We build assembly and machine-tending cells, and more customers want a robot that works beside their people without a fence. We need a six-axis collaborative robot arm to go with our own control box.

1. Volume: 3,000 a year. It is a middle-priced product: cost matters, but so do safety and service life.
2. Payload: 5 kg beyond the tool changer. With the tool pointing down, the tool face must reach every point 400 to 700 mm from the base's axis and 100 to 400 mm above the table.
3. Every joint turns at 150°/s or more. The base joint and the three joints nearest the tool turn at least 300° each way from mid-travel, with the hoses on.
4. It returns to a taught point within 0.2 mm.
5. The control box must be able to tell from the arm's signals that it has bumped into someone.
6. If power fails while the loaded arm stands still, the tool sinks no more than 50 mm and then holds. A fitter can free any joint by hand without power.
7. Mass: at most 22 kg with the tool changer.
8. Indoor use, IP54.
9. Supply: 48 V DC, fused at 12 A, 570 W at peak and 200 W on average. Data: two-wire RS-485. Both come in one 7.5 mm cable.
10. Table: four M8 threads on a 132 mm circle, and two 8 mm dowels 120 mm apart, 10 mm off the centre line.
11. Tool face to ISO 9409-1-50-4-M6. Beside it, an eight-pin M8 socket gives 0, 12 or 24 V at 0.6 A, two digital inputs, two outputs and two analogue inputs.
12. It carries our tool changer (0.34 kg, 16 mm pilot, four M4 on a 28 mm circle), with two 4 mm air hoses and a 3.2 mm signal cable from the table.
13. A failed joint drive is exchanged on site with hand tools. Keep the kinds of spare few.

---

## What the shoulder has to hold

With the tool down, the worst case is the arm stretched level. The links are 425 and 392.25 mm, and the last wrist axis lies 94.65 mm further out, so the payload hangs at 912 mm.

- Payload: 5 × 9.81 × 0.912 = 45 Nm.
- Arm, with estimated masses for upper tube, elbow, forearm, and wrists with changer: (1.0 × 0.21 + 3.7 × 0.425 + 1.1 × 0.57 + 4.6 × 0.86) × 9.81 = 62 Nm.

That makes 107 Nm. Inside the required work band the worst pose asks about 85 Nm. I size for full stretch, so that the whole reach can be used.

At the wrist, the worst case is a tilted tool. The changer's face lies 155 mm along the tool and 94.65 mm to the side of wrist 1's axis, so √(155² + 94.65²) = 182 mm away. The payload gives 5 × 9.81 × 0.182 = 8.9 Nm there, and it is about 10.5 Nm with wrist 3, flange and changer.

## Choices that shape the arm

| Question | Chosen | Rejected, and why |
|---|---|---|
| Joint drives | Two sizes, three of each | One size: three wrists 2.5 kg heavier at 0.85 m add 62 Nm to the shoulder, which then needs about 170 Nm |
| Links | Side by side, each held from one side | Forks: the tool would strike the fork long before 300° of wrist travel |
| Gear | Hollow strain wave | Planetary: 0.2 mm at 700 mm is 1 arcminute, which its backlash can use up alone |
| Brake | Pin that catches a slipping star | Disc brake: its magnet must hold off the whole clamping force, 180 N here, while the arm runs; the pin's spring gives 0.7 N |
| Wires across a joint | Twisted in a hollow axle | Slip rings: wearing contacts for power, up to 12 A, and data in every joint |

The upper tube lies 135.85 mm beside the base axis. The forearm comes back by 121.35 mm, which leaves 41 mm between the bare tubes when they pass.

## Torque at each axis

All values are in Nm at the joint.

| Joint | Lasting need | Gear, lasting | Motor, lasting | Drive peak | Brake slips |
|---|---|---|---|---|---|
| Base | acceleration only | 108 | 115 | 150 | 190 |
| Shoulder | 107 | 108 | 115 | 150 | 190 |
| Elbow | 45 | 108 | 115 | 150 | 190 |
| Wrists 1 and 2 | 10.5 with the payload's centre at the changer's face | 11 | 14 | 28 | 36 |
| Wrist 3 | off-centre load only | 11 | 14 | 28 | 36 |

The large rotor has a radius of 27 mm and a 20 mm stack. At 16 kPa in the air gap it gives 2π × 0.027² × 0.020 × 16,000 = 1.47 Nm. Times 101, at 78% efficiency, that is 115 Nm. A heat run in the closed housing must confirm the 16 kPa. The drives are laid out for 180°/s, which is 3,030 rpm at the motor.

At 190 Nm the crossed rollers, on a circle of about 90 mm, carry a couple of 2.1 kN. The supplier must confirm that rating. The upper tube, Ø86 with 2.5 mm of wall at its bored ends, sees 14 MPa in bending before the dowel hole's stress peak. Each of the two far table bolts takes 190 / (2 × 0.118) = 0.8 kN.

## Stopping without power

A spring lifts a pin into the path of a spoked star on the motor shaft. The star is clamped between friction linings: 2 × 0.35 × 180 N × 15 mm = 1.9 Nm, or 190 Nm at the joint. It therefore holds the load, yet gives way before the drive train takes the whole blow.

The large star has three spokes, so the motor turns at most a third of a turn before it is caught, which is 1.2° at the joint. The small star has two, which allow 1.8°. If shoulder, elbow and wrist 1 all sink that far at the band's worst point, the tool has dropped 15 + 10 + 3 = 28 mm when the pins catch. The stars then slip while they stop the moving arm. With 75 Nm on the shoulder and 45 Nm on the elbow, and no gear friction, that adds 15 × 75 / (190 − 75) + 10 × 45 / (190 − 45) = 13 mm; friction takes off part of it. Those 41 mm are within the 50 allowed; with two spokes on the large star they would be 59. The third spoke also gives the star about 35% more energy at full speed, so the blow bends a spoke to about 1,180 × √1.35 = 1,370 MPa, near the 1,500 at which it yields; that, and whether the pin still rises between the closer spokes at full speed, has to be tested.

At full stretch the sinking comes to 19 + 10 + 3 + 19 × 107 / (190 − 107) + 10 × 45 / (190 − 45) = 60 mm, a miss. A fourth spoke on the large star would make it about 45 mm, but the harder blow on its spokes must be worked out first.

## Joints that come apart with a spanner

Seven faces use one twist lock in two sizes. Screws already started in one part pass through keyholes in the other; a turn of 9° (small: 12°) seats them. Ten M4 at 3.0 Nm pull 3.75 kN each, and at a friction of 0.15 on a 51 mm radius they hold 287 Nm, above the brake's 190. The upper tube is screwed on by plain flanges with twelve M4 at each end.

A rubber lip ring closes the gap over the screws. Caps have foam gaskets, and the gear and shaft bearings have their own seals.

## Wires and hoses

Each supply pole is split into fine wires: four AWG24 as far as the elbow, two AWG26 beyond its fuse. They are tied at mid-travel. In a small joint, 360° over 93 mm is 3,870°/m; I estimate that AWG26 bears 3,950. At the required 300° it is 3,230°/m.

Each joint has its own drive board, so only power and bus run along the arm. A seventh, smaller board serves the tool socket. Air hoses and signal cable run outside in wrapped loops, held by straps and bonded saddles.

## Pieces and how they are made

| Piece | Material | Process | What that asks of the shape |
|---|---|---|---|
| Housings, elbow bend | A380 | Die cast, milled, painted | 3 mm walls, 1.2° draft, 0.5 mm stock on seats |
| Output flanges | 7075-T6 | Turned, milled, anodised | Round, with keyholes cut through |
| Base plate, other flanges, tool adapter | 6061-T6 | Turned, milled, anodised | Mostly round |
| Tubes | 6063-T6 | Turned from tube, anodised | Bored true only at the ends |
| Hollow axles, encoder hubs | 6061-T6 | Turned | Short cuts for set screws |
| Motor shafts | 42CrMo4 | Turned, hardened, ground | Stepped seats |
| Brake stars, washers | Spring steel, C45 | Blanked, hardened | Flat |
| Brake pins | 16MnCr5 | Headed, case-hardened, ground | Round |
| Plates | 5052-H32 | Blanked, milled | Flat, open notches |
| Caps, wire guides | PP, PA6-GF30 | Injection moulded | Even walls, draft |
| Flat rings, slide rings | NBR, PTFE | Moulded; cut from tube | Stretch or open over the housing |

At 9,000 housings of each size a year, die-casting tools pay; milling from solid would turn most of the metal into chips.

Gears, motors, bearings, encoders, solenoids and the changer are bought.

## Building and repairing it

A module starts with its stator. Gear and shaft follow from below, then rotor and brake from above, output flange and axle, plate, encoder and board. The arm is built outward from the base. Tubes are glued and dowelled: the dowels set length and parallel axes, and a fixture holds the end faces square while the glue cures.

To exchange a drive, the fitter opens the caps, cuts the ties, unplugs the wires and takes off the plug housings that went on after threading. He slips the rings aside, loosens the screws and twists the joint apart; at the upper tube he takes the screws out. Hose saddles are bonded to the new housing.

## Check against the brief

| Need | Verdict |
|---|---|
| 1 Volume, cost | Processes suit 3,000 a year; not costed; service life of gear and bearings to be worked out from the cells' duty |
| 2 Payload and reach | Met with the tool down: 818 mm at 400 mm height, the tightest place; about 85 Nm in the work band against the gear's 108 |
| 3 Speed | Met for one joint at a time, 180°/s; 570 W does not feed all at full load |
| 3 Travel | Base and wrist joints 360° each way; twisted wires and hose loops to be tested |
| 4 Repeatability | To be tested |
| 5 Bump detection | To be tested |
| 6 Sinking | Met in the work band by the sum: 28 mm until the pins catch, up to 41 mm with the slip; missed at full stretch, 60 mm; to be tested |
| 6 Freeing by hand | Met: button on each solenoid, behind a plug in the large cap and under the small one |
| 7 Mass | 19.1 kg estimated; to be weighed |
| 8 IP54 | To be tested |
| 9 Supply and data | Interfaces met; 200 W average to be tested |
| 10, 11, 12 Interfaces | Met in size: M8 holes on 132 mm, dowel holes 120 mm apart and 10 mm off centre; four M6 on 50 mm; changer's four M4 on 28 mm, 16 mm pilot. The socket's 0.6 A is to be tested |
| 13 Exchange, spares | Met: two drive sizes |

Weak spots that stay open:

- The shoulder gear has 1% in hand at full stretch with the tool down, on estimated masses; the sum must be redone with weighed ones. With the tool tilted outward it would carry about 111 Nm, so that pose is for short moves only.
- With the tool tilted for long, the payload's centre may lie only about 10 mm beyond the changer's face. The buyer has yet to say where it will lie; further out, the wrists need a stronger gear.
- Bumps are read from motor current, without torque sensors, so gear friction blurs them. Contact forces must be measured against ISO/TS 15066, and the control box must keep the arm to the speed that passes wherever people can reach it, which costs cycle time.
- Pushing a braked base joint round at 700 mm takes 190 / 0.7 = 270 N, and lifting the arm there against the shoulder's brake takes (190 + 85) / 0.7 = 390 N, both before gear friction. That is too much for someone pinned by the arm, so the large cap, which base, shoulder and elbow share, has a 10 mm opening over the release button. Its rubber plug pulls out by hand, and a pen then reaches the button, 20 mm down. The arm must be held up before shoulder or elbow is freed, and the plug is one more seal to test for IP54.
- There are no hard stops. Software must keep the elbow within about 160°; the work band needs 136°.
- Near a full turn the hoses bend tighter than is good for them. Their bends at the 300° asked must be worked out, and the loops lengthened if need be.

Two needs are still missed. At full stretch the tool sinks too far, and until its speed near people is set, the arm can't work beside them without a fence. That speed has to be worked out from the measured contact forces, and the model that follows doesn't have it. It, the large star's change and its test at full speed hold up the arm's release.

design.py (build123d, millimetres) builds the pieces and their assembly, and ends with product, the parts list, where each made piece names the folder of its shop programs. Its other words: bodies: what moves as one, the first standing still; joins: how the copies of a body hold; joints: a tree, each at 0 in the pose drawn; stops: copies that meet at the end of a range; couples: gears, screws, belts and cables; followers: pushed along until they touch; springs: their two ends; order: each copy with the way it comes from, and how far; show: about six seconds of the product at work; stands: false if it is held, hung or bolted down; mounted: what a wall, door or bench holds; carries: the load of its use; yearly: how many are made in a year; spec: the ratings, loads, sizes and flows of such a product; drives: what moves each axis; tools: tool points with their payload; harnesses: wires and cables with their ends, holds and runs, cut to length. Part 1 of 3:

FILE: design.py
import math
from functools import cache

from build123d import *


# ---------------------------------------------------------------- axes and pose
SHOULDER_HEIGHT, UPPER_ARM, FOREARM, SIDE_OFFSET, TOOL_FACE = 89.16, 425, 392.25, 109.15, 82.3
UPPER_ANGLE, FORE_ANGLE = 55, 7.7
TRAVEL, SPEED, RATIO = 360, 180, 101

# ---------------------------------------------------------------- sizes that all joints share
PITCH = {2: 0.4, 2.5: 0.45, 3: 0.5, 4: 0.7, 6: 1.0, 8: 1.25}
CLEARANCE = {2: 2.2, 2.5: 2.7, 3: 3.4, 4: 4.5, 6: 6.6}
LEAD_IN, PILOT_PLAY, TWIST_PLAY, GLUE_PLAY, SLIP_PLAY = 0.5, 0.04, 0.1, 0.06, 0.02  # plays and presses on the diameter
PRESS, LIGHT_PRESS, BEARING_PRESS = 0.04, 0.02, 0.008
STOCK, DRAFT, WALL, WEB, POST = 0.5, 1.2, 3, 3, 6.6  # die castings
CAP_WALL, CAP_LIP, CAP_LIP_HEIGHT, CAP_RECESS = 2, 1.2, 2.1, 7
RELEASE_D, RELEASE_PLUG = 10, (16, 2, 5)  # opening over the release button; its plug's head (diameter, height) and depth
GASKET, GASKET_SQUEEZED = 2, 1.35  # self-adhesive closed-cell foam; the standoffs set its squeeze
RING_STEP, SLIDE_RING, FLAT_RING, RING_STRETCH, RING_SLIT, RING_GROOVE, RING_BEAD = 1.8, 1, 2.4, 0.6, 1.5, 0.3, 0.6  # the two rings in the joint gap
LIP, LIP_LENGTH, LIP_LEAN, LIP_ROOM, LIP_SQUEEZE = 0.85, 2.3, 40, 1.3, 0.8  # at 60 Shore A the lip presses with about 15 N (large: 22 N)
PLATE, BOARD, BOARD_LIFT = 3, 1.6, 8
STAR, BRAKE_WASHER, LINING, BRAKE_SHIM, CLUTCH_FITTED, CLUTCH_FREE = 1.2, 0.6, 0.4, 0.6, 3.5, 6.3  # slipping brake star
SPOKE_TIP, SPOKE_CLEAR = 1.2, 0.7  # width of a spoke's tip, and its gap to the plunger
PRELOAD_ROOM, PRELOAD_SQUEEZE, PRELOAD_WAVES = 1.2, 0.5, 4  # wave washer behind the motor shaft's floating bearing
O_RING, O_GROOVE_DEPTH, O_GROOVE_WIDTH = 1, 0.8, 1.5  # round that bearing
PIN_PLAY, PIN_COLLAR, PIN_HEAD, PIN_RIM, PIN_STROKE = 0.1, (1, 1.8), 4.8, 2.3, 2.5
SPRING_D, SPRING_WIRE, SPRING_COILS, SPRING_FITTED, SPRING_FREE = 3.2, 0.25, 10, 5.5, 10  # 0.3 N set, 0.7 N released
SOLENOID_D, SOLENOID_LENGTH, SOLENOID_NOSE, SOLENOID_PITCH, PLUNGER_D = 11, 16, 8, 0.75, 2
ARMATURE_D, ARMATURE_CONE, ARMATURE_TOP, POLE_GAP = 5, (3, 7), 12.5, 0.1  # heights above the plate, pulled in
HEAD_SIZE, HEAD_OVERLAP, HEAD_HOLES = (12, 17, 2.5), 4.5, ((9, -6), (9, 6))  # encoder read heads
DISC_HUB, MAGNET_RING, MAGNET_GAP, HUB_FLANGE, HUB_WALL = 2.2, 1.5, 0.3, 1.2, 2.5
HUB_SCREW, HUB_SCREW_ANGLE, AXLE_FLAT, AXLE_FLAT_WIDTH = 3, 210, 0.3, 2.5
GUIDE_BLADE, GUIDE_FOOT, GUIDE_SCREWS, GUIDE_WEB, GUIDE_LIFT = 14, (5.5, 24, 2), 20, 3, 11  # wire guide
TIE_EYE, TIE_BAR, TIE_MOUNT = (1.6, 5.6), 2, (9.5, 4.8, 3.3)  # an eye takes two ties 2.5 wide


class Module:
    """One size of joint. Its origin is where its own axis (z, toward the cap) crosses the axis of its side port (x)."""

    def __init__(self, **sizes):
        vars(self).update(sizes)
        self.rim_r = self.radius - 0.5
        self.land = self.rim + self.washer  # thickness of the output flange under the screw heads
        self.mouth = self.rim + self.gap - self.out
        self.race_top = self.gear_seat - self.brim
        self.race_end = self.race_top - self.race
        self.spline_top = self.race_end - 1
        self.spline_end = self.spline_top - self.spline
        self.web = self.gear_seat + 1 + WEB
        self.front_bearing = self.spline_end - 0.5 - self.bearing[2]
        self.rear_bearing = self.web - 1.5 - self.bearing[2]
        self.hub_end = self.front_bearing - self.bearing[2]
        self.stator_top = self.plate - 15.5
        self.stator_seat = self.stator_top - self.stack
        self.rotor_top = self.stator_top + 0.4
        self.clutch_spring = self.rotor_top + BRAKE_SHIM
        self.star = self.clutch_spring + CLUTCH_FITTED + BRAKE_WASHER + LINING
        self.shaft_end = self.plate - 3.5
        self.disc_bore = self.shaft_bore + 2
        self.o_ring = self.front_bearing + self.bearing[2] / 2
        self.seat_r, self.plate_seat_r = (self.bearing[1] + SLIP_PLAY) / 2, (self.axle_bearing[1] + PILOT_PLAY) / 2
        self.shaft_d = self.bearing[0] - 1
        self.plate_top = self.plate + PLATE
        self.magnet_ring = self.plate_top + HEAD_SIZE[2] + MAGNET_GAP
        self.board = self.plate_top + BOARD_LIFT
        self.hub_screw = self.plate_top + 1.5
        self.linings = (self.star - LINING, self.star + STAR)
        self.brake_washers = (self.linings[0] - BRAKE_WASHER, self.linings[1] + LINING)
        self.clip_seat = self.brake_washers[1] + BRAKE_WASHER
        self.clip_groove = (self.clip_seat - 0.1, self.clip_seat + self.circlip)
        self.flats_start = self.brake_washers[0] - 0.5
        self.guide_r = self.pin_r + self.guide_wall
        self.ties, self.tie_r = self.board + BOARD + GUIDE_LIFT, self.guide_r + 2
        self.port_angles = [(k + 0.5) * 360 / self.ribs for k in range(self.ribs)]
        self.screw_angles = [a for k, a in enumerate(self.port_angles) if k % (self.ribs // 2)]  # the guide takes the first hole
        self.gear_angles = [(k + 0.5) * 360 / self.gear_screws for k in range(self.gear_screws)]
        self.spline_angles = [(k + 0.5) * 360 / self.flange_screws for k in range(self.flange_screws)]


# crown: control sections of the cap as (radius, height on the axis, slant); posts: angle and standoff length of each cap screw.
# cap_pads: angle, width, height of the top and rise of the raised pad over the solenoid.
# release: height of the collar round the cap's opening over the release button; 0 for none.
# spoke: width at the bore and at the neck, angle of the flank, and radius into the hub; spoke_window: distance and radius of its two ends.
# sockets: (x, y, turn) on the drive board of power and bus through the axle (J1, J3) and through the port (J2, J4), of motor, encoders and brake,
#   and of the wrist's fused supply (J9)
LARGE = Module(
    name="Large", radius=58, out=69, port=66.85, rim=3, gap=5, seam=39.3, slant=20, blend=(3, 2, 22),
    crown=((58.2, 43.3, 20), (57.6, 49, 15.9), (57, 55, 11.6), (54, 60.5, 7.3), (47, 62.6, 6.3), (30, 66.5, 5), (5, 66.5, 5)),
    post_r=48.5, posts={45: 35, 135: 30, 225: 30, 315: 35}, cap_ribs=(), cap_pads=(), release=61.5, m=4, bolt_r=51, ribs=12,
    pilot_r=46, pilot=3, twist=9, washer=0.8, hexagon=(7, 2.8), joint_screw=12, thread=8.7, port_dowels=(0,),  # twist-lock interface
    gear_size=25, gear_r=55, gear_seat=-26.5, brim=3, race=20, spline=10, spline_r=42.5, spline_bolt_r=38.5, cup_r=31.3,
    post_cores=(), gear_boss=11.3, gear_screws=12, gear_screw=30, flange_screws=16, flange_screw=25, bearing=(25, 37, 7), axle_bearing=(17, 26, 5), shaft_bore=19, axle_bore=14,
    stator_r=41.5, stack=20, rotor_r=27, circlip=1.2, groove=22.9, flats=22, wave=0.6, preload=150, guide_wall=3,
    clutch_r=17.5, clutch_force=180, spokes=3, spoke=(13.2, 3.2, 25, 12), spoke_window=((20.8, 3), (28, 0.9)), pin_r=46, pin_angle=180, pin_d=5, pin_head_d=11, pin_shank=16,
    plate=19, plate_r=53.7, disc_r=24, ring_r=19.5, hub_r=17.5, motor_head=203, joint_head=92, motor_leads=270, wire_r=50, window=(22, 10.5),
    board_r=46, board_screw_r=41, board_screws=(22, 157, 295), pad=(270, 33, 18, 26), rated=108, peak=150, phase_leads=2, pole_wires=4, pole_awg=24,
    sockets={"J1": (-17, -3.5, 0), "J2": (31, -8, 180), "J3": (-17, 9, 90), "J4": (31, 8, 90), "J5": (0, -33, 0), "J6": (-36, -15, 113), "J7": (0, 39, 0), "J8": (-32, 0, 90),
             "J9": (-16, -15, 0)})
SMALL = Module(
    name="Small", radius=38.5, out=47.3, port=47.35, rim=2.5, gap=4.8, seam=27.3, slant=20, blend=(1.4, 2, 14),
    crown=((38.7, 32, 20), (37.5, 46, 6.5), (37, 52, 1.5), (35, 55.7, 0), (29, 56.2, 0), (20, 57, 0), (5, 57, 0)),
    post_r=31, posts={60: 30, 180: 30, 300: 30}, cap_ribs=(180,), cap_pads=((152, 18, 35, 0.7),), release=0, m=3, bolt_r=32, ribs=10,
    pilot_r=28, pilot=2, twist=12, washer=0.5, hexagon=(5.5, 2), joint_screw=10, thread=7.4, port_dowels=(),  # twist-lock interface
    gear_size=14, gear_r=35, gear_seat=-19.5, brim=2.4, race=14.1, spline=6, spline_r=25, spline_bolt_r=22, cup_r=17.9,
    post_cores=(58, 302), gear_boss=9.7, gear_screws=8, gear_screw=22, flange_screws=8, flange_screw=16, bearing=(17, 26, 5), axle_bearing=(12, 21, 5), shaft_bore=13, axle_bore=9,
    stator_r=25, stack=10, rotor_r=13.5, circlip=1, groove=15.2, flats=14.5, wave=0.3, preload=55, guide_wall=2,
    clutch_r=12, clutch_force=50, spokes=2, spoke=(5.6, 2.6, 30, 8), spoke_window=(), pin_r=28.5, pin_angle=135, pin_d=4, pin_head_d=8.8, pin_shank=10,
    plate=14.5, plate_r=34.6, disc_r=17, ring_r=14.5, hub_r=11.5, motor_head=220, joint_head=92, motor_leads=270, wire_r=31.8, window=(15, 6.5),
    board_r=29, board_screw_r=25, board_screws=(35, 160, 322), pad=(270, 21, 11, 15), rated=11, peak=28, phase_leads=1, pole_wires=2, pole_awg=26,
    sockets={"J1": (-11.5, -5, 0), "J2": (18.5, -5.5, 180), "J3": (-14, 3, 90), "J4": (19.5, 6, 90), "J5": (0, -20, 0), "J6": (-17.5, -14.5, 130), "J7": (-1, 22.5, 0), "J8": (-10, 12, 45)})
SMALL_BOARD_COIL = (18.3, 7.6)  # the 12 V converter's coil hangs under the board, outside the joint encoder's ring

# ---------------------------------------------------------------- base, tubes, elbow and tool
BASE_D, BASE_HEIGHT, BASE_RIM, BASE_CONE, BASE_SEAT, BASE_RELIEF = 149, SHOULDER_HEIGHT - LARGE.out, 9, 17, 7, 38
BASE_BOLT_CIRCLE, BASE_BOLT_HOLE, BASE_RELIEF_R, CORNERS = 132, 8.5, LARGE.rim_r + 0.2, (45, 135, 225, 315)
BASE_FLOOR, BASE_ROOM_R, BASE_DOWELS, BASE_DOWEL_D, BASE_DOWEL_DEPTH = 2.5, 45, ((60, 10), (-60, 10)), 8, 8
GLAND_HEIGHT, GLAND_D, GLAND_FLATS, CABLE_D, MOUNTING_BOLT = 9, 12, 15, 7.5, 16
GLAND_SEAT, GLAND_WALL, GLAND_NOTCH, GLAND_NOTCH_R = LARGE.rim_r - 0.5, 15.5, 40, 1  # the notch takes an open-end spanner
BASE_LEDGE, BASE_WELL_R, CABLE_CHANNEL, CHANNEL_END = 11, 32, 16, BASE_ROOM_R - 0.5  # a ledge in the cable room gives the earth screw its thread
EARTH_POINT, EARTH_SCREW, EARTH_THREAD, EARTH_WASHER, EARTH_LUG = (38.5, 0), 8, 8, (4.3, 8, 0.5), 0.8  # the lug is clamped between washer and head
UPPER_TUBE_D, FORE_TUBE_D, TUBE_WALL, SPIGOT = 86, 75, 3, 20
DOWEL_D, DOWEL_LENGTH, DOWEL_IN_PORT = 3, 6, 3.5  # they set a link's length and keep the axes at its two ends parallel
COLLAR_GAP = 0.3  # glue fills it: a spigot slides in until its dowel hole meets the tube's, which may lie 0.1 off
TUBE_FLANGE, TUBE_COLLAR, WRIST_COLLAR, WRIST_NECK_R = 4.5, 6.5, SMALL.rim + SMALL.gap + 1, 27
TUBE_EDGE, COLLAR_R, COLLAR_BLEND = 0.5, UPPER_TUBE_D / 2 + 0.5, TUBE_COLLAR - TUBE_FLANGE
UPPER_TUBE_LENGTH = UPPER_ARM - 2 * (LARGE.port + TUBE_COLLAR + COLLAR_GAP)
FORE_SETBACK = LARGE.out + LARGE.port + SMALL.out + SMALL.port - SIDE_OFFSET
BEND_FACE, BEND_END, BEND_END_R = FORE_SETBACK - LARGE.out, 62, 38.5
BEND_BORE_R, BEND_TIES = 33, (-10, 10)  # at these angles each pair of wires passes clear of the other's tie
BEND_SCREW = (56.6, 0, BEND_FACE - 5)  # closes the hole by which the bend is lined up
FORE_TUBE_LENGTH = FOREARM - BEND_END - SMALL.port - WRIST_COLLAR - 2 * COLLAR_GAP
INDEX_SCREW, INDEX_SEAT = 5, FORE_TUBE_D / 2 - 1  # from the forearm tube's wrist end
TOOL_D, TOOL_HEIGHT, TOOL_POCKET, TOOL_ROOM_R = 75, TOOL_FACE - SMALL.out, 23, 27.5
TOOL_SPIGOT, TOOL_RECESS, TOOL_BOLT_R, TOOL_THREAD, TOOL_DOWEL, TOOL_DOWEL_DEPTH = (63, 6.5), (31.5, 6.2), 25, 8.5, 6, 6.5  # ISO 9409-1-50-4-M6
TOOL_COUNTERSINK = 7
SOCKET_DEPTH, SOCKET_FLAT, SOCKET_FLAT_WIDTH, SOCKET_D, SOCKET_PITCH = 12.5, 35.5, 14, 8, 0.5
TOOL_BOARD_R, TOOL_BOARD_LIFT, TOOL_BOARD_SCREW_R, TOOL_BOARD_SCREWS = 26.5, 3, 22, (90, 270)
TOOL_SOCKETS = {"J1": (4, -12.3, 180), "J3": (-9, 12, 270), "J2": (5, 0, 90)}
TOOL_TIES, TOOL_TIE_HOLE, TOOL_TIE_PITCH = -9, 3, 5  # the pairs are tied to the board between three holes
HEADER_PEGS, HEADER_PEG_D = ((-7.18, -3.75), (-7.18, 3.75)), 1.7  # of a right-angle Nano-Fit header
BUS = ["BUS_A", "BUS_B"]
TOOL_PINS = {"AI2": "white", "AI3": "brown", "DI1": "green", "DI0": "yellow", "+VTOOL": "grey", "DO1": "pink", "DO0": "blue", "GND": "red"}
ADAPTER_D, ADAPTER_HEIGHT, ADAPTER_GRIP, ADAPTER_COUNTERBORE = 68, 22, 9, 11
FLUTES, FLUTE_D, FLUTE_DEPTH, FLUTE_LENGTH = 36, 5, 0.5, 18
FLUTE_R = (ADAPTER_D + FLUTE_D) / 2 - FLUTE_DEPTH
CHANGER_PILOT, CHANGER_BOLT_R, CHANGER_THREAD = 16, 14, 10
CHANGER_NECK, CHANGER_FLANGE, CHANGER_GUARD = (48, 29), (66, 6), (68, 16)  # diameter, height
FITTINGS, FITTING_LENGTH, MODULE_PLUG, MODULE_PLUG_LENGTH = ((19, -13, -24.5), (19, 13, -24.5)), 15, (43, 0, -8), 46
STRAP_WIDTH, STRAP_THICK, STRAP_EYE, STRAP_LIFT = 13, 3, 9.5, 11
SADDLE_D, SADDLE_LIFT = 15, 7.2
UPPER_STRAPS, FORE_STRAPS = (132, 303), (95, 287)  # from the shoulder's and the elbow's axis


# ---------------------------------------------------------------- helpers
def polar(r, angle, z=0):
    return (r * math.cos(math.radians(angle)), r * math.sin(math.radians(angle)), z)


def circle_of(r, angles, z=0):
    return [polar(r, a, z) for a in angles]


def section(*points):
    """Half of a round piece, from (radius, z) corners."""
    return Face(Wire.make_polygon([(r, 0, z) for r, z in points]))


def round_body(*points):
    return Solid.revolve(section(*points), 360, Axis.Z)


def rod(r, z0, z1):
    return Solid.make_cylinder(r, z1 - z0, Plane.XY.offset(z0))


def ring(inner, outer, z0, z1):
    with BuildPart() as piece:
        revolve(section((inner, z0), (outer, z0), (outer, z1), (inner, z1)))
    return piece.part


def drilled_depth(m, thread):
    return thread + 1.5 * PITCH[m] + 0.1


def tapped(m, thread):
    """A blind tapped hole that goes down from z = 0."""
    core, end = (m - PITCH[m]) / 2, drilled_depth(m, thread)
    return round_body((0, 0), (m / 2, 0), (m / 2, -thread), (core, -thread), (core, -end), (0, -end))


def reamed(d, depth, drilled):
    """A blind reamed hole that goes down from z = 0."""
    return round_body((0, 0), (d / 2, 0), (d / 2, -depth), (d / 2 - 0.1, -depth), (d / 2 - 0.1, -drilled), (0, -drilled))


def rib(tip_r, width, z0, z1, angle, arcs=1):
    """A drafted rib that rises from z0 to z1 and reaches outward from a round tip."""
    root = width + 2 * (z1 - z0) * math.tan(math.radians(DRAFT))
    x = tip_r + width / 2
    nose = [Edge.make_circle(root / 2, Plane((x, 0, z0)), 90 + 180 * k / arcs, 90 + 180 * (k + 1) / arcs) for k in range(arcs)]
    flanks = Wire.make_polygon([(x, -root / 2, z0), (x + 22, -root / 2, z0), (x + 22, root / 2, z0), (x, root / 2, z0)], close=False)
    return Solid.extrude_taper(Face(Wire([*nose, *flanks.edges()])), (0, 0, z1 - z0), DRAFT).rotate(Axis.Z, angle)


def hull(*strips):
    """A smooth solid, symmetric about y = 0. Each strip blends oval control sections (x, z, opposite x, opposite z, half width)."""
    weights = [1, 1 / 3, 1 / 3, 1]
    half = lambda row, y: [(row[0], 0, row[1]), (row[0], 2 * y * row[4], row[1]), (row[2], 2 * y * row[4], row[3]), (row[2], 0, row[3])]
    sides = [Face.make_bezier_surface([half(row, y) for row in rows], [weights] * len(rows)) for rows in strips for y in (1, -1)]
    ends = [Face(Wire([Edge.make_bezier(*half(row, y), weights=weights) for y in (1, -1)])) for row in (strips[0][0], strips[-1][-1])]
    return Solid(Shell(sides + ends)).fix()


def oval(r, z, slant):
    rise = r * math.tan(math.radians(slant))
    return (r, z + rise, -r, z - rise, r)


def seam_plane(j, lift=0):
    return Plane(Pos(0, 0, j.seam + lift) * Rot(0, -j.slant, 0))


def port_face(j):
    return Pos(j.port, 0, 0) * Rot(0, 90, 0)


def pilot_bore_corners(j):
    return (j.pilot_r + 0.3, 0), (j.pilot_r, -0.3), (j.pilot_r, -j.pilot - 0.5)


def pilot_bore(j):
    """Takes the pilot of an output flange; goes down from the mating face at z = 0."""
    return round_body((0, 0), *pilot_bore_corners(j), (0, -j.pilot - 0.5))


def pilot_corners(j, z):
    r = j.pilot_r - TWIST_PLAY / 2
    return (r - LEAD_IN, z - j.pilot), (r, z - j.pilot + LEAD_IN), (r, z)


def rim_corners(j, z):
    """The bright rim of a twist-lock flange, with the step on which the flat ring seals."""
    step = j.radius - RING_STEP
    return (j.rim_r - 0.3, z), (j.rim_r, z + 0.3), (j.rim_r, z + j.rim), (step, z + j.rim), (step, z + j.land)


def keyhole_d(j):
    return 2 * j.m + 0.8


def twist_slots(j):
    """Keyholes for the joint screws, and the guide's groove."""
    with BuildSketch() as slots:
        for a in j.screw_angles + j.port_angles[:1]:
            SlotArc(Edge.make_circle(j.bolt_r, start_angle=a, end_angle=a + j.twist), CLEARANCE[j.m])
        with Locations(*circle_of(j.bolt_r, [a + j.twist for a in j.screw_angles])):
            Circle(keyhole_d(j) / 2)
    return slots.sketch


# ---------------------------------------------------------------- joint housing
def port_branch(j):
    """The side port, flaring into the barrel: widely on the flanks, tightly in the two crotches."""
    r, face, turns = j.radius - 0.4, j.port + STOCK, [polar(1, 10 * k - 90)[:2] for k in range(36)]
    closed = lambda points: Wire(Edge.make_spline(points, periodic=True, parameters=list(range(len(points) + 1))))

    def point(t, c, s):
        spread = s * s * (j.blend[s > 0] + j.blend[2] * c * c)
        crease = math.sqrt(j.radius**2 - (r * c) ** 2)
        root = math.sqrt((j.radius - 0.25) ** 2 - ((r + spread) * c) ** 2)
        lead = min(crease + 1.6 * spread + 4, (crease + face) / 2)
        x = (1 - t) ** 3 * face + 3 * t * (1 - t) ** 2 * lead + 3 * t * t * (1 - t) * crease + t**3 * root
        return (x, (r + spread * t**3) * c, (r + spread * t**3) * s)

    rings = [closed([point(k / 8, c, s) for c, s in turns]) for k in range(9)]
    heel = closed([(-5, r * c / 2, r * s / 2) for c, s in turns])
    return Solid(Shell([Face(rings[0]), *Shell.make_loft(rings).faces(), *Shell.make_loft([rings[-1], heel], True).faces(), Face(heel)])).fix()


@cache
def housing_skin(j):
    with BuildPart() as skin:
        add(rod(j.radius, j.mouth - STOCK, 2 * j.radius).rotate(Axis.Z, 180))
        add(port_branch(j))
        split(bisect_by=seam_plane(j), keep=Keep.BOTTOM)
    return skin.part


@cache
def housing_cores(j):
    """The rooms that the three slides leave: for the gear, for motor and board, and behind the port"""
    lean, seat, boss = math.tan(math.radians(DRAFT)), j.seat_r, j.rear_bearing
    shoulder, top = j.rear_bearing + j.bearing[2] - STOCK, j.seam + j.radius * math.tan(math.radians(j.slant)) + 1
    gear = round_body(
        (0, j.mouth - 1), (j.gear_r + 0.55, j.mouth - 1), (j.gear_r + 0.1, j.gear_seat - 9), (j.gear_r - 0.4, j.gear_seat - 7.5),
        (j.gear_r - 0.7, j.gear_seat - STOCK), (j.bolt_r - j.m - 1, j.gear_seat - STOCK), (j.bolt_r - j.m - 2.5, j.web - WEB),
        (seat + 4, j.web - WEB), (seat + 3.1, j.web - WEB - 1), (seat + 2.8, boss), (seat - 0.4, boss), (seat - 0.7, shoulder),
        (seat - 1.8, shoulder), (seat - 2, j.web), (0, j.web))
    for a in j.post_cores:
        gear += Pos(polar(j.bolt_r - 0.3, a, j.gear_seat - 1)) * round_body((0, 0), (1.7, 0), (1.25, 6), (0, 6))
    wall_foot = j.radius - WALL - (top - j.web) * lean
    with BuildPart() as motor:
        revolve(section(
            (0, j.web), (j.stator_r - 2.6, j.web), (j.stator_r - 1.8, j.web + 0.8), (j.stator_r - 1.5, j.stator_seat + STOCK),
            (j.stator_r - 0.9, j.stator_seat + STOCK), (j.stator_r - 0.4, j.stator_top - 0.9), (j.stator_r + LEAD_IN, j.stator_top), (j.stator_r + 2.6, j.stator_top),
            (j.stator_r + 3.3, j.web + 0.8), (j.stator_r + 4.1, j.web), (wall_foot - 0.8, j.web), (wall_foot, j.web + 0.8),
            (j.radius - WALL, top), (0, top)))
        add([rib(j.post_r - POST / 2, POST, j.web - 1, j.plate + STOCK, a) for a in j.posts], mode=Mode.SUBTRACT)
        bosses = [rib(j.stator_r - 7, 2 * j.m - 0.5, j.web - 1, j.gear_seat + j.gear_boss, a) for a in j.gear_angles if a not in j.posts]
        bosses += [rib(j.stator_r - 7, POST + 0.9, j.web - 1, j.stator_top, a) for a in j.posts]
        bosses += [rib(j.stator_r - 7, 2 * j.pin_d - 0.5, j.web - 1, j.stator_top, j.pin_angle)]
        add([boss - rod(j.stator_r + 1, j.web - 2, top) for boss in bosses], mode=Mode.SUBTRACT)
    floor, face, (window_r, window_z) = 0.5 * j.radius - j.port, STOCK + 1, j.window
    with BuildPart() as port:
        mouth_r = j.radius - 0.4 - WALL
        add(port_face(j) * round_body((0, floor), (mouth_r - (face - floor) * lean, floor), (mouth_r, face), (0, face)))
        add([port_face(j) * rib(j.pilot_r - STOCK, 2 * j.m, floor - 1, STOCK, a) for a in (*j.port_angles, *j.port_dowels)], mode=Mode.SUBTRACT)
        add(rod(j.radius - 0.3, -j.out, top), mode=Mode.SUBTRACT)
        depth = j.stator_r + 4.5 - j.port
        add(port_face(j) * Pos(-window_z, 0, 0) * round_body((0, depth), (window_r - 0.7, depth), (window_r, face), (0, face)))
    return gear, motor.part, port.part


def housing(j):
    skin, cores, seat = housing_skin(j), housing_cores(j), j.seat_r
    with BuildPart() as piece:
        add(skin)
        for core in cores:
            add(core, mode=Mode.SUBTRACT)
        # The mouth, on which the flat ring's lip runs, is faced with the gear seat and masked from the paint
        split(bisect_by=Plane.XY.offset(j.mouth))
        # Gear seat, bearing seat and the gear's bolt ring
        revolve(section((j.cup_r, j.mouth), (j.gear_r, j.mouth), (j.gear_r, j.gear_seat), (j.cup_r, j.gear_seat)), mode=Mode.SUBTRACT)
        shoulder = j.rear_bearing + j.bearing[2]
        revolve(section((0, j.rear_bearing), (seat + LEAD_IN, j.rear_bearing), (seat, j.rear_bearing + LEAD_IN), (seat, shoulder), (0, shoulder)), mode=Mode.SUBTRACT)
        with Locations(*circle_of(j.bolt_r, j.gear_angles, j.gear_seat)):
            add(tapped(j.m, j.thread - 0.5), rotation=(180, 0, 0), mode=Mode.SUBTRACT)
        # Stator seat, posts for the plate and the brake pin's bore
        add(rod(j.stator_r, j.stator_seat, j.stator_top), mode=Mode.SUBTRACT)
        add(rod(j.plate_r + 0.3, j.plate, j.plate_top), mode=Mode.SUBTRACT)
        with Locations(*circle_of(j.post_r, j.posts, j.plate)):
            add(tapped(3, 6), mode=Mode.SUBTRACT)
        with Locations(polar(j.pin_r, j.pin_angle, j.stator_top)):
            add(reamed(j.pin_d, j.pin_shank + 1.5, j.pin_shank + SPRING_FITTED), mode=Mode.SUBTRACT)
        # Port: face, pilot bore, bolt ring and dowel hole
        split(bisect_by=Plane(port_face(j)), keep=Keep.BOTTOM)
        with Locations(port_face(j)):
            add(pilot_bore(j), mode=Mode.SUBTRACT)
            with Locations(*circle_of(j.bolt_r, j.port_angles)):
                add(tapped(j.m, j.thread), mode=Mode.SUBTRACT)
            for p in circle_of(j.bolt_r, j.port_dowels):
                add(Pos(p) * reamed(DOWEL_D, DOWEL_IN_PORT, DOWEL_IN_PORT + 1), mode=Mode.SUBTRACT)
    return piece.part


# ---------------------------------------------------------------- cap
def cap_seats(j):
    """Angle and height of the face under each cap screw."""
    return [(a, j.plate_top + standoff + CAP_WALL) for a, standoff in j.posts.items()]


@cache
def cap_skin(j):
    foot = j.seam + GASKET_SQUEEZED
    lip = [oval(j.radius + CAP_LIP, foot, j.slant), oval(j.radius + CAP_LIP - 0.05, foot + CAP_LIP_HEIGHT, j.slant)]
    crown = [oval(*row) for row in j.crown]
    with BuildPart() as skin:
        add(hull(lip, [lip[1], crown[0]], crown[:2], crown[1:5], crown[4:]))
        for a in j.cap_ribs:
            low, high = (Vector(polar(r - 0.55, a, z + polar(r, a)[0] * math.tan(math.radians(s)))) for r, z, s in j.crown[:2])
            way = (high - low).normalized()
            add(Solid.make_cone(1.3, 1.1, dict(cap_seats(j))[a] - low.Z + 2, Plane(low - way * 1.5, x_dir=way.cross(Vector(polar(1, a + 90))), z_dir=way)))
        for a, width, top, rise in j.cap_pads:
            wall = hull([oval(j.radius + rise + 0.4, foot + 1, j.slant), oval(j.crown[1][0] + rise, *j.crown[1][1:])])
            add(wall & Rot(0, 0, a) * Solid.extrude_taper(Face.make_rect(j.radius, width + 1, Plane((j.radius, 0, 0))), (0, 0, top), DRAFT))
        if j.release:  # the collar gives the plug a flat seat on the sloping cap
            collar, foot_z = RELEASE_D / 2 + CAP_WALL, j.release - 16
            add(Pos(polar(j.pin_r, j.pin_angle)) * Rot(0, 0, 45) * round_body((0, foot_z), (collar + 0.3, foot_z), (collar, j.release), (0, j.release)))
        for a, z in cap_seats(j):
            add(Pos(0, 0, z) * Rot(180, 0, 0) * rib(j.post_r - CAP_RECESS / 2, CAP_RECESS, -14, 0, -a), mode=Mode.SUBTRACT)
    return skin.part


@cache
def cap_room(j):
    """The inside of the cap, with its screw bosses and holes."""
    inward = [(1, 0), (1, 0.1), (1, 0.35), (0.6, 0.9), (0.15, 1), (0, 1), (0, 1)]
    crown = [oval(r - CAP_WALL * dr, z - CAP_WALL * dz, s) for (r, z, s), (dr, dz) in zip(j.crown, inward)]
    with BuildPart() as room:
        add(hull([oval(j.radius - CAP_WALL + 0.4, j.seam, j.slant), crown[0]], crown[:2], crown[1:5], crown[4:]))
        for a, z in cap_seats(j):
            add(Pos(0, 0, z - CAP_WALL) * Rot(180, 0, 0) * rib(j.post_r - CAP_RECESS / 2 - 1.5, CAP_RECESS + 3, -16, 0, -a), mode=Mode.SUBTRACT)
            add(Pos(polar(j.post_r, a, z)) * rod(CLEARANCE[3] / 2, -CAP_WALL - 0.5, 0))
        if j.release:
            add(Pos(polar(j.pin_r, j.pin_angle)) * Rot(0, 0, 45) * rod(RELEASE_D / 2, j.release - 16, j.release + 1))
    return room.part


def cap(j):
    skin, room = cap_skin(j), cap_room(j)
    with BuildPart() as piece:
        add(skin)
        add(room, mode=Mode.SUBTRACT)
    return piece.part


def gasket(j):
    stretch, outer, inner = 1 / math.cos(math.radians(j.slant)), j.radius + 0.4, j.radius - WALL + 0.2
    with BuildPart() as piece:
        with BuildSketch():
            Ellipse(outer * stretch, outer)
            Ellipse(inner * stretch, inner, mode=Mode.SUBTRACT)
        extrude(amount=GASKET)
    return piece.part


def make_cap_plug():
    """As pressed into the cap's collar. With it pulled out, a pen reaches the release button."""
    r, (head, height, depth) = RELEASE_D / 2, RELEASE_PLUG
    with BuildPart() as piece:
        revolve(section((0, -depth), (r - 0.5, -depth), (r, 1 - depth), (r, 0), (head / 2, 0), (head / 2, height - 0.5), (head / 2 - 0.5, height), (0, height)))
    return piece.part


# ---------------------------------------------------------------- output side
def axle_seat_r(j):
    return j.axle_bearing[0] / 2 + 0.25


def flange_screw_seat(j):
    return j.m + 0.3 - j.out - j.pilot


def output_flange_outline(j):
    """Corners of the hub side, of the gear side, and of the stepped bore."""
    seat, hub, lip = j.seat_r, j.bearing[1] / 2 + 2, j.spline_end + 2
    front = [(hub - LEAD_IN, j.hub_end), (hub, j.hub_end + LEAD_IN), (hub, -j.out - j.pilot), *pilot_corners(j, -j.out), *rim_corners(j, -j.out)[:2]]
    back = [*rim_corners(j, -j.out)[2:], (j.spline_r + 2, j.land - j.out), (j.spline_r + 2, lip)]
    bore = [(j.spline_r + LEAD_IN, lip), (j.spline_r, lip - LEAD_IN), (j.spline_r, j.spline_end), (seat + LEAD_IN, j.spline_end),
            (seat, j.spline_end - LEAD_IN), (seat, j.front_bearing - PRELOAD_ROOM), (axle_seat_r(j), j.front_bearing - PRELOAD_ROOM), (axle_seat_r(j), j.hub_end)]
    return front, back, bore


def output_flange(j):
    slots = twist_slots(j)
    with BuildPart() as piece:
        revolve(section(*sum(output_flange_outline(j), [])))
        add(rod(j.seat_r + O_GROOVE_DEPTH, j.o_ring - O_GROOVE_WIDTH / 2, j.o_ring + O_GROOVE_WIDTH / 2), mode=Mode.SUBTRACT)
        extrude(Pos(0, 0, -j.out) * slots, j.land, dir=(0, 0, 1), mode=Mode.SUBTRACT)
        with Locations(*circle_of(j.spline_bolt_r, j.spline_angles)):
            add([rod(CLEARANCE[j.m] / 2, j.hub_end, j.spline_end), rod(j.m, j.hub_end, flange_screw_seat(j))], mode=Mode.SUBTRACT)
        with Locations((j.cup_r, 0)):  # the gear is filled with grease here before the module is mounted
            add(rod(1.5, j.hub_end, j.spline_end), mode=Mode.SUBTRACT)
    return piece.part


def axle_outline(j):
    r, seat, top, inner = (j.axle_bearing[0] + BEARING_PRESS) / 2, axle_seat_r(j) - PILOT_PLAY / 2, j.board - 2, j.front_bearing - PRELOAD_ROOM
    return [(r + 1.2, j.hub_end - 1), (r + 1.2, j.hub_end), (seat, j.hub_end), (seat, inner - LEAD_IN), (r, inner), (r, top - 0.3), (r - 0.3, top)]


def hollow_axle(j):
    """Leads the wires through the joint and brings the output's angle back to the encoder"""
    outline, bore = axle_outline(j), j.axle_bore / 2
    with BuildPart() as piece:
        revolve(section((bore, j.hub_end), (bore + 1, j.hub_end - 1), *outline, (bore, outline[-1][1])))
        with Locations((j.axle_bearing[0] / 2 - AXLE_FLAT, 0, j.hub_screw)):  # the encoder hub's screw bears on this flat
            Box(1, j.axle_bearing[0], AXLE_FLAT_WIDTH, align=(Align.MIN, Align.CENTER, Align.CENTER), mode=Mode.SUBTRACT)
    return piece.part


def slide_ring(j):
    """Stands round the screw heads and backs the flat ring, in whose groove it lies. Slit, so that it opens over the housing."""
    outer = j.radius - RING_STEP
    with BuildPart() as piece:
        with BuildSketch():
            Circle(outer)
            Circle(outer - SLIDE_RING, mode=Mode.SUBTRACT)
            Rectangle(j.radius, RING_SLIT, align=(Align.MIN, Align.CENTER), mode=Mode.SUBTRACT)
        extrude(amount=j.gap - j.washer - LIP_ROOM - RING_BEAD)
    return piece.part


def flat_ring_outline(j):
    """Corners of the inside and of the outside, each from the foot to the lip's tip."""
    inner, root, tip = j.radius - RING_STEP - RING_STRETCH, j.gap - LIP_ROOM, j.gap + LIP_SQUEEZE
    outer, (along, across, _) = inner + FLAT_RING, polar(1, LIP_LEAN)
    edge, bead = outer - LIP_LENGTH * across, root - RING_BEAD
    groove = [(inner, j.washer), (inner + RING_GROOVE, j.washer), (inner + RING_GROOVE, bead), (inner, bead)]
    return ([(inner, 0), *groove, (inner, root), (outer - LIP, root), (edge - LIP * along, tip - LIP * across)],
            [(outer, 0), (outer, tip - LIP_LENGTH * along), (edge, tip)])


def flat_ring(j):
    """As moulded. It is stretched onto the flange's step and stands on the rim; its long, greased lip bends against the housing's mouth.
    Ring (0.2), gear (0.1), flange (0.05) and housing (0.05) scatter by 0.4 in all, which leaves the lip bent by 0.4 to 1.2."""
    inside, outside = flat_ring_outline(j)
    profile = section(*outside, *inside[::-1])
    with BuildPart() as piece:
        revolve(profile.fillet_2d(0.15, profile.vertices().sort_by_distance((inside[-2][0], 0, inside[-2][1]))[:1]))
    return piece.part


# ---------------------------------------------------------------- strain wave unit, bought
def raceway(j, play):
    """The vee in which the crossed rollers run."""
    r, z, vee = j.spline_r + play, j.race_top - 0.4 * j.race, j.m - 0.5
    return [(r, z - vee - play / 2), (r + vee + play / 2, z), (r, z + vee + play / 2)]


def flexspline(j):
    cup, outer = j.cup_r - 0.5, j.gear_r - PILOT_PLAY / 2
    with BuildPart() as piece:
        revolve(section((cup, j.spline_end + 0.5), (j.cup_r, j.spline_end + 0.5), (j.cup_r, j.gear_seat - 1.5), (j.bolt_r - j.m, j.gear_seat - 1.5),
                        (j.bolt_r - j.m, j.race_top), (outer, j.race_top), (outer, j.gear_seat - LEAD_IN), (outer - LEAD_IN, j.gear_seat),
                        (j.bolt_r - j.m, j.gear_seat), (j.bolt_r - j.m, j.gear_seat - 1), (cup, j.gear_seat - 1)))
        with Locations(*circle_of(j.bolt_r, j.gear_angles)):
            Hole(CLEARANCE[j.m] / 2)
    return piece.part


def outer_race(j):
    outer, inner, seal = j.gear_r - PILOT_PLAY / 2, j.spline_r + 0.05, j.spline_r + j.m - 0.5
    with BuildPart() as piece:
        revolve(section((seal, j.race_end), (seal, j.race_end + j.m), (inner, j.race_end + j.m), *raceway(j, 0.05), (inner, j.race_top),
                        (outer, j.race_top), (outer, j.race_end)))
        with Locations(*circle_of(j.bolt_r, j.gear_angles)):
            Hole(CLEARANCE[j.m] / 2)
    return piece.part


def inner_race(j):
    with BuildPart() as piece:
        revolve(section((j.cup_r + 1, j.spline_top), (j.spline_r, j.spline_top), *raceway(j, 0), (j.spline_r, j.race_top - 0.6), (j.cup_r + 1, j.race_top - 0.6)))
        with Locations(*circle_of(j.spline_bolt_r, j.spline_angles, j.spline_top)):
            Hole(j.m / 2, j.thread + 1)
    return piece.part


def gear_seal(j):
    outer, z = j.spline_r + j.m - 0.5, j.race_end
    with BuildPart() as piece:
        revolve(section((j.spline_r + 0.8, z), (outer, z), (outer, z + j.m), (outer - 0.8, z + j.m), (outer - 0.8, z + 1),
                        (j.spline_r + 0.7, z + j.m - 0.5), (j.spline_r - 0.4, z + j.m - 0.8)))
    return piece.part


def circular_spline(j):
    outer = j.spline_r - PILOT_PLAY / 2
    with BuildPart() as piece:
        revolve(section((j.cup_r + 0.1, j.spline_end), (outer - LEAD_IN, j.spline_end), (outer, j.spline_end + LEAD_IN), (outer, j.spline_top), (j.cup_r + 0.1, j.spline_top)))
        with Locations(*circle_of(j.spline_bolt_r, j.spline_angles)):
            Hole(CLEARANCE[j.m] / 2)
    return piece.part


def wave_generator(j):
    """Cam and thin bearing."""
    bore, outer, z0, z1 = j.bearing[0] / 2 + 1.5, j.cup_r - 0.6, j.spline_end + 0.8, j.spline_top
    with BuildPart() as piece:
        revolve(section((bore, z0), (outer, z0), (outer, z1), (bore + LEAD_IN, z1), (bore, z1 - LEAD_IN)))
        for z in (z0, z1 - 1):
            revolve(section((0.82 * outer, z), (outer - 1, z), (outer - 1, z + 1), (0.82 * outer, z + 1)), mode=Mode.SUBTRACT)
    return piece.part


# ---------------------------------------------------------------- motor and brake
def shaft_outline(j):
    """From the front journal over the cam's seat, its shoulder and the rear journal to the seat of rotor and brake, and the encoder disc's."""
    journal, cam, seat = (j.bearing[0] + BEARING_PRESS) / 2, j.bearing[0] / 2 + 1.5 + PRESS / 2, (j.shaft_d - GLUE_PLAY) / 2
    collar, rotor, disc = j.front_bearing + j.bearing[2], j.stator_seat - 0.4, (j.disc_bore + LIGHT_PRESS) / 2
    return [(journal - LEAD_IN, j.front_bearing), (journal, j.front_bearing + LEAD_IN), (journal, collar), (cam - 0.3, collar), (cam, collar + 0.3),
            (cam, j.spline_top), (journal + 2.5, j.spline_top), (journal + 2.5, j.spline_top + 2), (journal + 1.3, j.spline_top + 3.2),
            (journal + 1.3, j.rear_bearing), (journal, j.rear_bearing), (journal, rotor - 0.15), (journal - 0.15, rotor), (seat, rotor),
            (seat, j.shaft_end - DISC_HUB), (disc, j.shaft_end - DISC_HUB), (disc, j.shaft_end - 0.3), (disc - 0.3, j.shaft_end)]


def motor_shaft(j):
    with BuildPart() as piece:
        revolve(section((j.shaft_bore / 2, j.front_bearing), *shaft_outline(j), (j.shaft_bore / 2, j.shaft_end)))
        z0, z1 = j.clip_groove  # DIN 471
        revolve(section((j.groove / 2, z0), (j.shaft_d, z0), (j.shaft_d, z1), (j.groove / 2, z1)), mode=Mode.SUBTRACT)
        with Locations((0, 0, j.flats_start)), PolarLocations(j.flats / 2, 2):  # the flats drive the brake washers
            Box(3, j.shaft_d, j.shaft_end - j.flats_start, align=(Align.MIN, Align.CENTER, Align.MIN), mode=Mode.SUBTRACT)
    return piece.part


def stator(j):
    bore, outer, turns = j.rotor_r + 0.5, j.stator_r - GLUE_PLAY / 2, j.stator_r - 2.5
    with BuildPart() as piece:
        revolve(section((bore, j.stator_seat), (outer, j.stator_seat), (outer, j.stator_top), (bore, j.stator_top)))
        winding = section((bore + 1.5, j.web + 1), (turns, j.web + 1), (turns, j.stator_top + 4.5), (bore + 1.5, j.stator_top + 4.5))
        revolve(winding.fillet_2d(1.5, winding.vertices()))
    return piece.part


def rotor(j):
    return ring(j.shaft_d / 2, j.rotor_r, j.stator_seat - 0.4, j.rotor_top)


def spoke_window(near, far):
    """A drop between two round ends."""
    lean = math.degrees(math.asin((near[1] - far[1]) / (far[0] - near[0])))
    side = [(Vector(x, 0) + polar(r, 90 - lean)) for x, r in (far, near)]
    with BuildSketch() as window:
        for x, r in (near, far):
            with Locations((x, 0)):
                Circle(r)
        Polygon(*[(p.X, p.Y) for p in side], *[(p.X, -p.Y) for p in side[::-1]], align=None)
    return window.sketch


def brake_star(j):
    """A spoke strikes the pin with its flat flank and, as a spring, takes up the star's own energy: 0.24 J (small: 0.03 J) at full speed.
    The blow is then at most 1100 N (small: 450 N), and with the clutch's torque it bends the spoke to 1370 MPa; hardened, it yields at 1500."""
    tip, (root, neck, flank, blend) = j.pin_r - PLUNGER_D / 2 - SPOKE_CLEAR, j.spoke
    side = [(tip, SPOKE_TIP / 2), (tip - (neck - SPOKE_TIP) / 2 / math.tan(math.radians(flank)), neck / 2), (j.shaft_d / 2, root / 2)]
    windows = [Rot(0, 0, k * 360 / j.spokes) * spoke_window(*j.spoke_window) for k in range(j.spokes) if j.spoke_window]
    with BuildPart() as piece:
        with BuildSketch() as outline:
            Circle(j.clutch_r)
            with PolarLocations(0, j.spokes):
                Polygon(*side, *[(x, -y) for x, y in side[::-1]], align=None)
            fillet([v for v in outline.vertices() if Vector(v).length < j.clutch_r + 1], blend)
            fillet([v for v in outline.vertices() if Vector(v).length > tip], SPOKE_TIP / 2)
            Circle(j.shaft_d / 2 + 0.1, mode=Mode.SUBTRACT)
            for window in windows:
                add(window, mode=Mode.SUBTRACT)
        extrude(amount=STAR)
    return piece.part


def circlip(j):
    r = j.groove / 2
    with BuildPart() as piece:
        with BuildSketch():
            with Locations((-0.4, 0)):
                Circle(r + j.shaft_d / 10 + 0.2)
            with Locations((r + 1.8, 2.2), (r + 1.8, -2.2)):
                Circle(1.8)
                Circle(0.85, mode=Mode.SUBTRACT)
            Circle(r, mode=Mode.SUBTRACT)
            Rectangle(2 * r, 1.2, align=(Align.MIN, Align.CENTER), mode=Mode.SUBTRACT)
        extrude(amount=j.circlip)
    return piece.part


def keyed_hole(j):
    with BuildSketch() as hole:
        Circle(j.shaft_d / 2 + 0.1)
        Rectangle(j.flats + 0.2, 2 * j.shaft_d, mode=Mode.INTERSECT)
        fillet(hole.vertices(), 0.5)
    return hole.sketch


def brake_washer(j):
    hole = keyed_hole(j)
    with BuildPart() as piece:
        add(rod(j.clutch_r, 0, BRAKE_WASHER))
        extrude(hole, BRAKE_WASHER, both=True, mode=Mode.SUBTRACT)
    return piece.part


def brake_lining(j):
    """Bonded to a brake washer. At a friction of 0.35 the star slips at 190 Nm (small: 36 Nm) of the joint: over the drive's peak, under the gear's limit."""
    return ring(j.shaft_d / 2 + 0.1, j.clutch_r, 0, LINING)


def clutch_spring(j):
    return ring(j.shaft_d / 2 + 0.3, j.clutch_r - 1, 0, CLUTCH_FITTED)


def brake_shim(j):
    """Chosen so that the star slips at its tested torque; a step of 0.1 makes 3.6%."""
    return ring(j.shaft_d / 2 + 0.1, j.clutch_r - 0.5, 0, BRAKE_SHIM)


def preload_washer(j):
    """At its free height. It presses on the floating outer ring with more than the wave generator's thrust."""
    rise, outer = (PRELOAD_ROOM - j.wave + PRELOAD_SQUEEZE) / 2, j.bearing[1] / 2 - 0.2
    rims = [Edge.make_spline([polar(r, a, z + rise * (1 + polar(1, PRELOAD_WAVES * a)[0]) - PRELOAD_SQUEEZE / 2) for a in range(0, 360, 15)], periodic=True, parameters=list(range(25)))
            for r, z in ((outer - 2, 0), (outer, 0), (outer, j.wave), (outer - 2, j.wave))]
    with BuildPart() as piece:
        add(Solid(Shell([Face.make_surface_from_curves(rims[k - 1], rims[k]) for k in range(4)])).fix())
    return piece.part


def bearing_o_ring(j):
    """Seals the floating outer ring in its seat and keeps it from creeping."""
    with BuildPart() as piece:
        Torus((j.bearing[1] + O_RING) / 2, O_RING / 2)
    return piece.part


def pin_outline(j):
    """Shank, the collar that stops it, and the head's rim that a spoke strikes."""
    shank, collar, head = (j.pin_d - PIN_PLAY) / 2, j.pin_d / 2 + PIN_COLLAR[0], j.pin_head_d / 2
    return [(shank - 0.3, -j.pin_shank), (shank, 0.3 - j.pin_shank), (shank, 0), (collar, 0), (collar, PIN_COLLAR[1]), (head, PIN_HEAD - PIN_RIM), (head, PIN_HEAD)]


def brake_pin(j):
    """The head is wide and hard, for a pressure of 2500 MPa under the blow, and ground square, so that a spoke cannot knock it down again."""
    with BuildPart() as piece:
        revolve(section((0, -j.pin_shank), *pin_outline(j), (0, PIN_HEAD)))
    return piece.part


def make_brake_spring():
    return ring(SPRING_D / 2 - SPRING_WIRE, SPRING_D / 2, 0, SPRING_FITTED)


def make_solenoid():
    """Stands on the plate at z = 0, with its threaded nose in it. Its pole is conical, so that it beats the spring from the start of the stroke."""
    bore, nose, r, top = PLUNGER_D / 2 + 0.05, SOLENOID_NOSE / 2, SOLENOID_D / 2, SOLENOID_LENGTH
    room, stop, pole = ARMATURE_D / 2 + 0.05, ARMATURE_TOP + PIN_STROKE, [z - POLE_GAP for z in ARMATURE_CONE]
    with BuildPart() as piece:
        revolve(section((bore, -PLATE), (nose, -PLATE), (nose, 0), (r, 0), (r, top - 1), (r - 1, top), (bore, top),
                        (bore, stop), (room, stop), (room, pole[1]), (bore, pole[0])))
    return piece.part


def make_solenoid_plunger():
    """Push rod, armature and release button."""
    tip, base = ARMATURE_CONE
    with BuildPart() as piece:
        add(rod(PLUNGER_D / 2, SMALL.stator_top + PIN_HEAD - SMALL.plate_top, SOLENOID_LENGTH + 1))
        revolve(section((0, tip), (PLUNGER_D / 2, tip), (ARMATURE_D / 2, base), (ARMATURE_D / 2, ARMATURE_TOP), (0, ARMATURE_TOP)))
    return piece.part


# ---------------------------------------------------------------- plate, encoders and board
def head_places(j):
    """The motor's read head under the plate, and the joint's on it."""
    return (Rot(0, 0, j.motor_head) * Pos(j.disc_r - HEAD_OVERLAP, 0, j.plate) * Rot(180, 0, 0),
            Rot(0, 0, j.joint_head) * Pos(j.ring_r - HEAD_OVERLAP, 0, j.plate_top))

def head_screws(j):
    return [place * Pos(x, y, HEAD_SIZE[2]) for place in head_places(j) for x, y in HEAD_HOLES]


def guide_screws(j):
    return [Pos(j.guide_r - GUIDE_FOOT[0] / 2, y * GUIDE_SCREWS / 2, j.plate_top + GUIDE_FOOT[2]) for y in (-1, 1)]


def plate_outline(j):
    with BuildSketch() as outline:
        Circle(j.plate_r)
        for angle, r in ((j.motor_leads, 6.5), (j.motor_head, 5.5)):  # ways for the wires
            with Locations(polar(j.wire_r + 2, angle)):
                Circle(r, mode=Mode.SUBTRACT)
        with Locations((j.pin_r - 0.5, 0)):
            RectangleRounded(j.plate_r, GUIDE_BLADE + 1, 1.5, align=(Align.MIN, Align.CENTER), mode=Mode.SUBTRACT)
        fillet([v for v in outline.vertices() if Vector(v).length > j.plate_r - 0.1], 1.5)
    return outline.sketch


def plate(j):
    outline, seat = plate_outline(j), j.plate_seat_r
    with BuildPart() as piece:
        extrude(outline, PLATE)
        revolve(section((0, 0), (seat + 0.3, 0), (seat, 0.3), (seat, PLATE - 1), (seat - 1.5, PLATE - 1), (seat - 1.5, PLATE), (0, PLATE)), mode=Mode.SUBTRACT)
        with Locations(*circle_of(j.post_r, j.posts)):
            Hole(1.6)
        with Locations(*circle_of(j.board_screw_r, j.board_screws)):
            Hole(2.5 / 2)
        with Locations(*[(p.position.X, p.position.Y) for p in head_screws(j) + guide_screws(j)]):
            Hole(2 / 2)
        with Locations(polar(j.pin_r, j.pin_angle)):
            Hole(SOLENOID_NOSE / 2)
    return piece.part


def motor_disc(j):
    """Pressed lightly against the shaft's shoulder; a puller under its hub takes it off for work on the brake."""
    bore = j.disc_bore / 2
    with BuildPart() as piece:
        revolve(section((bore, -DISC_HUB), (bore + 3, -DISC_HUB), (bore + 3, -0.8), (j.disc_r, -0.8), (j.disc_r, 0), (bore, 0)))
    return piece.part


def hub_bore_r(j):
    return (j.axle_bearing[0] + BEARING_PRESS + SLIP_PLAY) / 2


def hub_outline(j):
    """The nose stands on the bearing's inner ring; the flange turns inside the tall parts under the drive board."""
    r, flange = j.axle_bearing[0] / 2, j.magnet_ring + MAGNET_RING
    boss = r + HUB_WALL - GLUE_PLAY / 2
    return [(r + 1.2, j.plate_top - 1), (boss, j.plate_top - 0.5), (boss, flange), (j.hub_r, flange), (j.hub_r, flange + HUB_FLANGE)]


def hub_screw_place(j):
    return Pos(j.axle_bearing[0] / 2 + HUB_WALL, 0, j.hub_screw) * Rot(0, 90, 0)


def encoder_hub(j):
    outline, bore = hub_outline(j), hub_bore_r(j)
    with BuildPart() as piece:
        revolve(section((bore, outline[0][1] + 0.3), (bore + 0.3, outline[0][1]), *outline, (bore, outline[-1][1])))
        with Locations(hub_screw_place(j)):
            Hole(2 / 2, HUB_WALL + 1)
    return piece.part


def magnet_ring(j):
    bore = j.axle_bearing[0] / 2 + HUB_WALL
    with BuildPart() as piece:
        revolve(section((bore, 0), (j.ring_r, 0), (j.ring_r, MAGNET_RING), (bore + 0.3, MAGNET_RING), (bore, MAGNET_RING - 0.3)))
    return piece.part


def make_read_head():
    with BuildPart() as piece:
        Box(*HEAD_SIZE, align=(Align.MIN, Align.CENTER, Align.MIN))
        chamfer(piece.edges().filter_by(Axis.Z), 1)
        with Locations(*HEAD_HOLES):
            Hole(CLEARANCE[2] / 2)
    return piece.part


def board_outline(j):
    with BuildSketch() as outline:
        Circle(j.board_r)
        Circle(j.axle_bore / 2 + 1, mode=Mode.SUBTRACT)
        with Locations(*circle_of(j.post_r, j.posts)):
            Circle(4.5, mode=Mode.SUBTRACT)
        with Locations(polar(j.pin_r, j.pin_angle)):
            Circle(SOLENOID_D / 2 + 0.8, mode=Mode.SUBTRACT)
        with Locations((j.guide_r - GUIDE_FOOT[0] - 0.3, 0)):  # the wire guide passes here
            Rectangle(j.board_r, 2 * j.board_r, align=(Align.MIN, Align.CENTER), mode=Mode.SUBTRACT)
    return outline.sketch


def drive_board(j):
    outline = board_outline(j)
    with BuildPart() as piece:
        extrude(outline, BOARD)
        with Locations(*circle_of(j.board_screw_r, j.board_screws)):
            Hole(CLEARANCE[2.5] / 2)
    return piece.part


def poles(j, minus="GND", plus="+48V"):
    """Each pole of the supply is shared by several fine wires of one length, and each wire has a contact of its own."""
    return [minus] * j.pole_wires + [plus] * j.pole_wires


def socket_nets(j):
    return {"J1": poles(j), "J2": poles(j), "J3": BUS, "J4": BUS, "J5": sorted("UVW" * j.phase_leads),
            "J6": ["+3V3", "GND", *[f"ENC_{track}" for track in "ABZUVW"]], "J7": ["+3V3", "GND", "SSI_CLK", "SSI_DATA"],
            "J8": ["+12V_SAFE", "BRAKE"], "J9": poles(SMALL, plus="+48V_WRIST")}


def thermal_pad(j):
    with BuildPart() as piece:
        Box(*j.pad[2:], BOARD_LIFT, align=(Align.CENTER, Align.CENTER, Align.MIN))
    return piece.part


def grommet(j):
    r = j.axle_bore / 2
    with BuildPart() as piece:
        revolve(section((r, -0.4), (r + 0.6, -1), (r + 2, -1), (r + 2, 0), (r + 1, 0), (r + 1, BOARD), (r + 2, BOARD), (r + 2, BOARD + 1), (r + 0.6, BOARD + 1), (r, BOARD + 0.4)))
    return piece.part


def wire_guide(j):
    """Its blade keeps the port's wires off the brake star. They are tied to the outer end of its arm, and the axle's wires to the inner end."""
    foot, eye, half = j.guide_r - GUIDE_FOOT[0], (TIE_BAR + TIE_EYE[0]) / 2, TIE_EYE[1] / 2 + TIE_BAR
    with BuildPart() as piece:
        with BuildSketch(Plane.XZ), Locations((j.pin_r, j.stator_top + 0.5)):
            Rectangle(j.guide_wall, j.ties - half - j.stator_top, align=Align.MIN)
        extrude(amount=GUIDE_BLADE / 2, both=True, taper=0.6)
        with BuildSketch(Plane.XZ), Locations((foot, j.plate_top)):
            Rectangle(GUIDE_FOOT[0], GUIDE_FOOT[2], align=Align.MIN)
        extrude(amount=GUIDE_FOOT[1] / 2, both=True, taper=0.6)
        with BuildSketch(Plane.XZ):
            with Locations((j.tie_r / 2, j.ties)):
                RectangleRounded(j.tie_r + TIE_BAR, 2 * half, 1)
            with Locations((j.pin_r - 2, j.board)):
                Rectangle(j.guide_wall + 2, j.ties - j.board, align=Align.MIN)
            with Locations((eye, j.ties), (j.tie_r - eye, j.ties)):
                RectangleRounded(*TIE_EYE, 0.4, mode=Mode.SUBTRACT)
        extrude(amount=GUIDE_WEB / 2, both=True)
        with BuildSketch(Plane.XY.offset(j.plate)), Locations((foot + GUIDE_FOOT[0] / 2, 0)), GridLocations(0, GUIDE_SCREWS + 4, 1, 2):
            SlotCenterToCenter(4, CLEARANCE[2], rotation=90)
        extrude(amount=BOARD_LIFT, mode=Mode.SUBTRACT)
    return piece.part


# ---------------------------------------------------------------- base plate
GLAND = Pos(0, GLAND_SEAT, GLAND_HEIGHT) * Rot(-90, 0, 0)
EARTH = Pos(*EARTH_POINT, BASE_LEDGE)
BASE_ROOM = [(BASE_ROOM_R, BASE_HEIGHT), (BASE_ROOM_R, BASE_LEDGE), (BASE_WELL_R, BASE_LEDGE), (BASE_WELL_R, BASE_FLOOR)]
BASE_OUTLINE = [(BASE_D / 2 - 0.5, 0), (BASE_D / 2, 0.5), (BASE_D / 2, BASE_RIM), (LARGE.rim_r, BASE_CONE), (LARGE.rim_r, BASE_HEIGHT)]


def base_reliefs():
    """The two flats on which the mounting bolts sit."""
    with BuildSketch() as reliefs:
        with Locations((0, BASE_RELIEF + 25), (0, -BASE_RELIEF - 25)):
            Rectangle(BASE_D + 10, 50)
        Circle(BASE_RELIEF_R, mode=Mode.SUBTRACT)
        fillet([v for v in reliefs.vertices() if Vector(v).length < LARGE.radius], 5)
    return reliefs.sketch
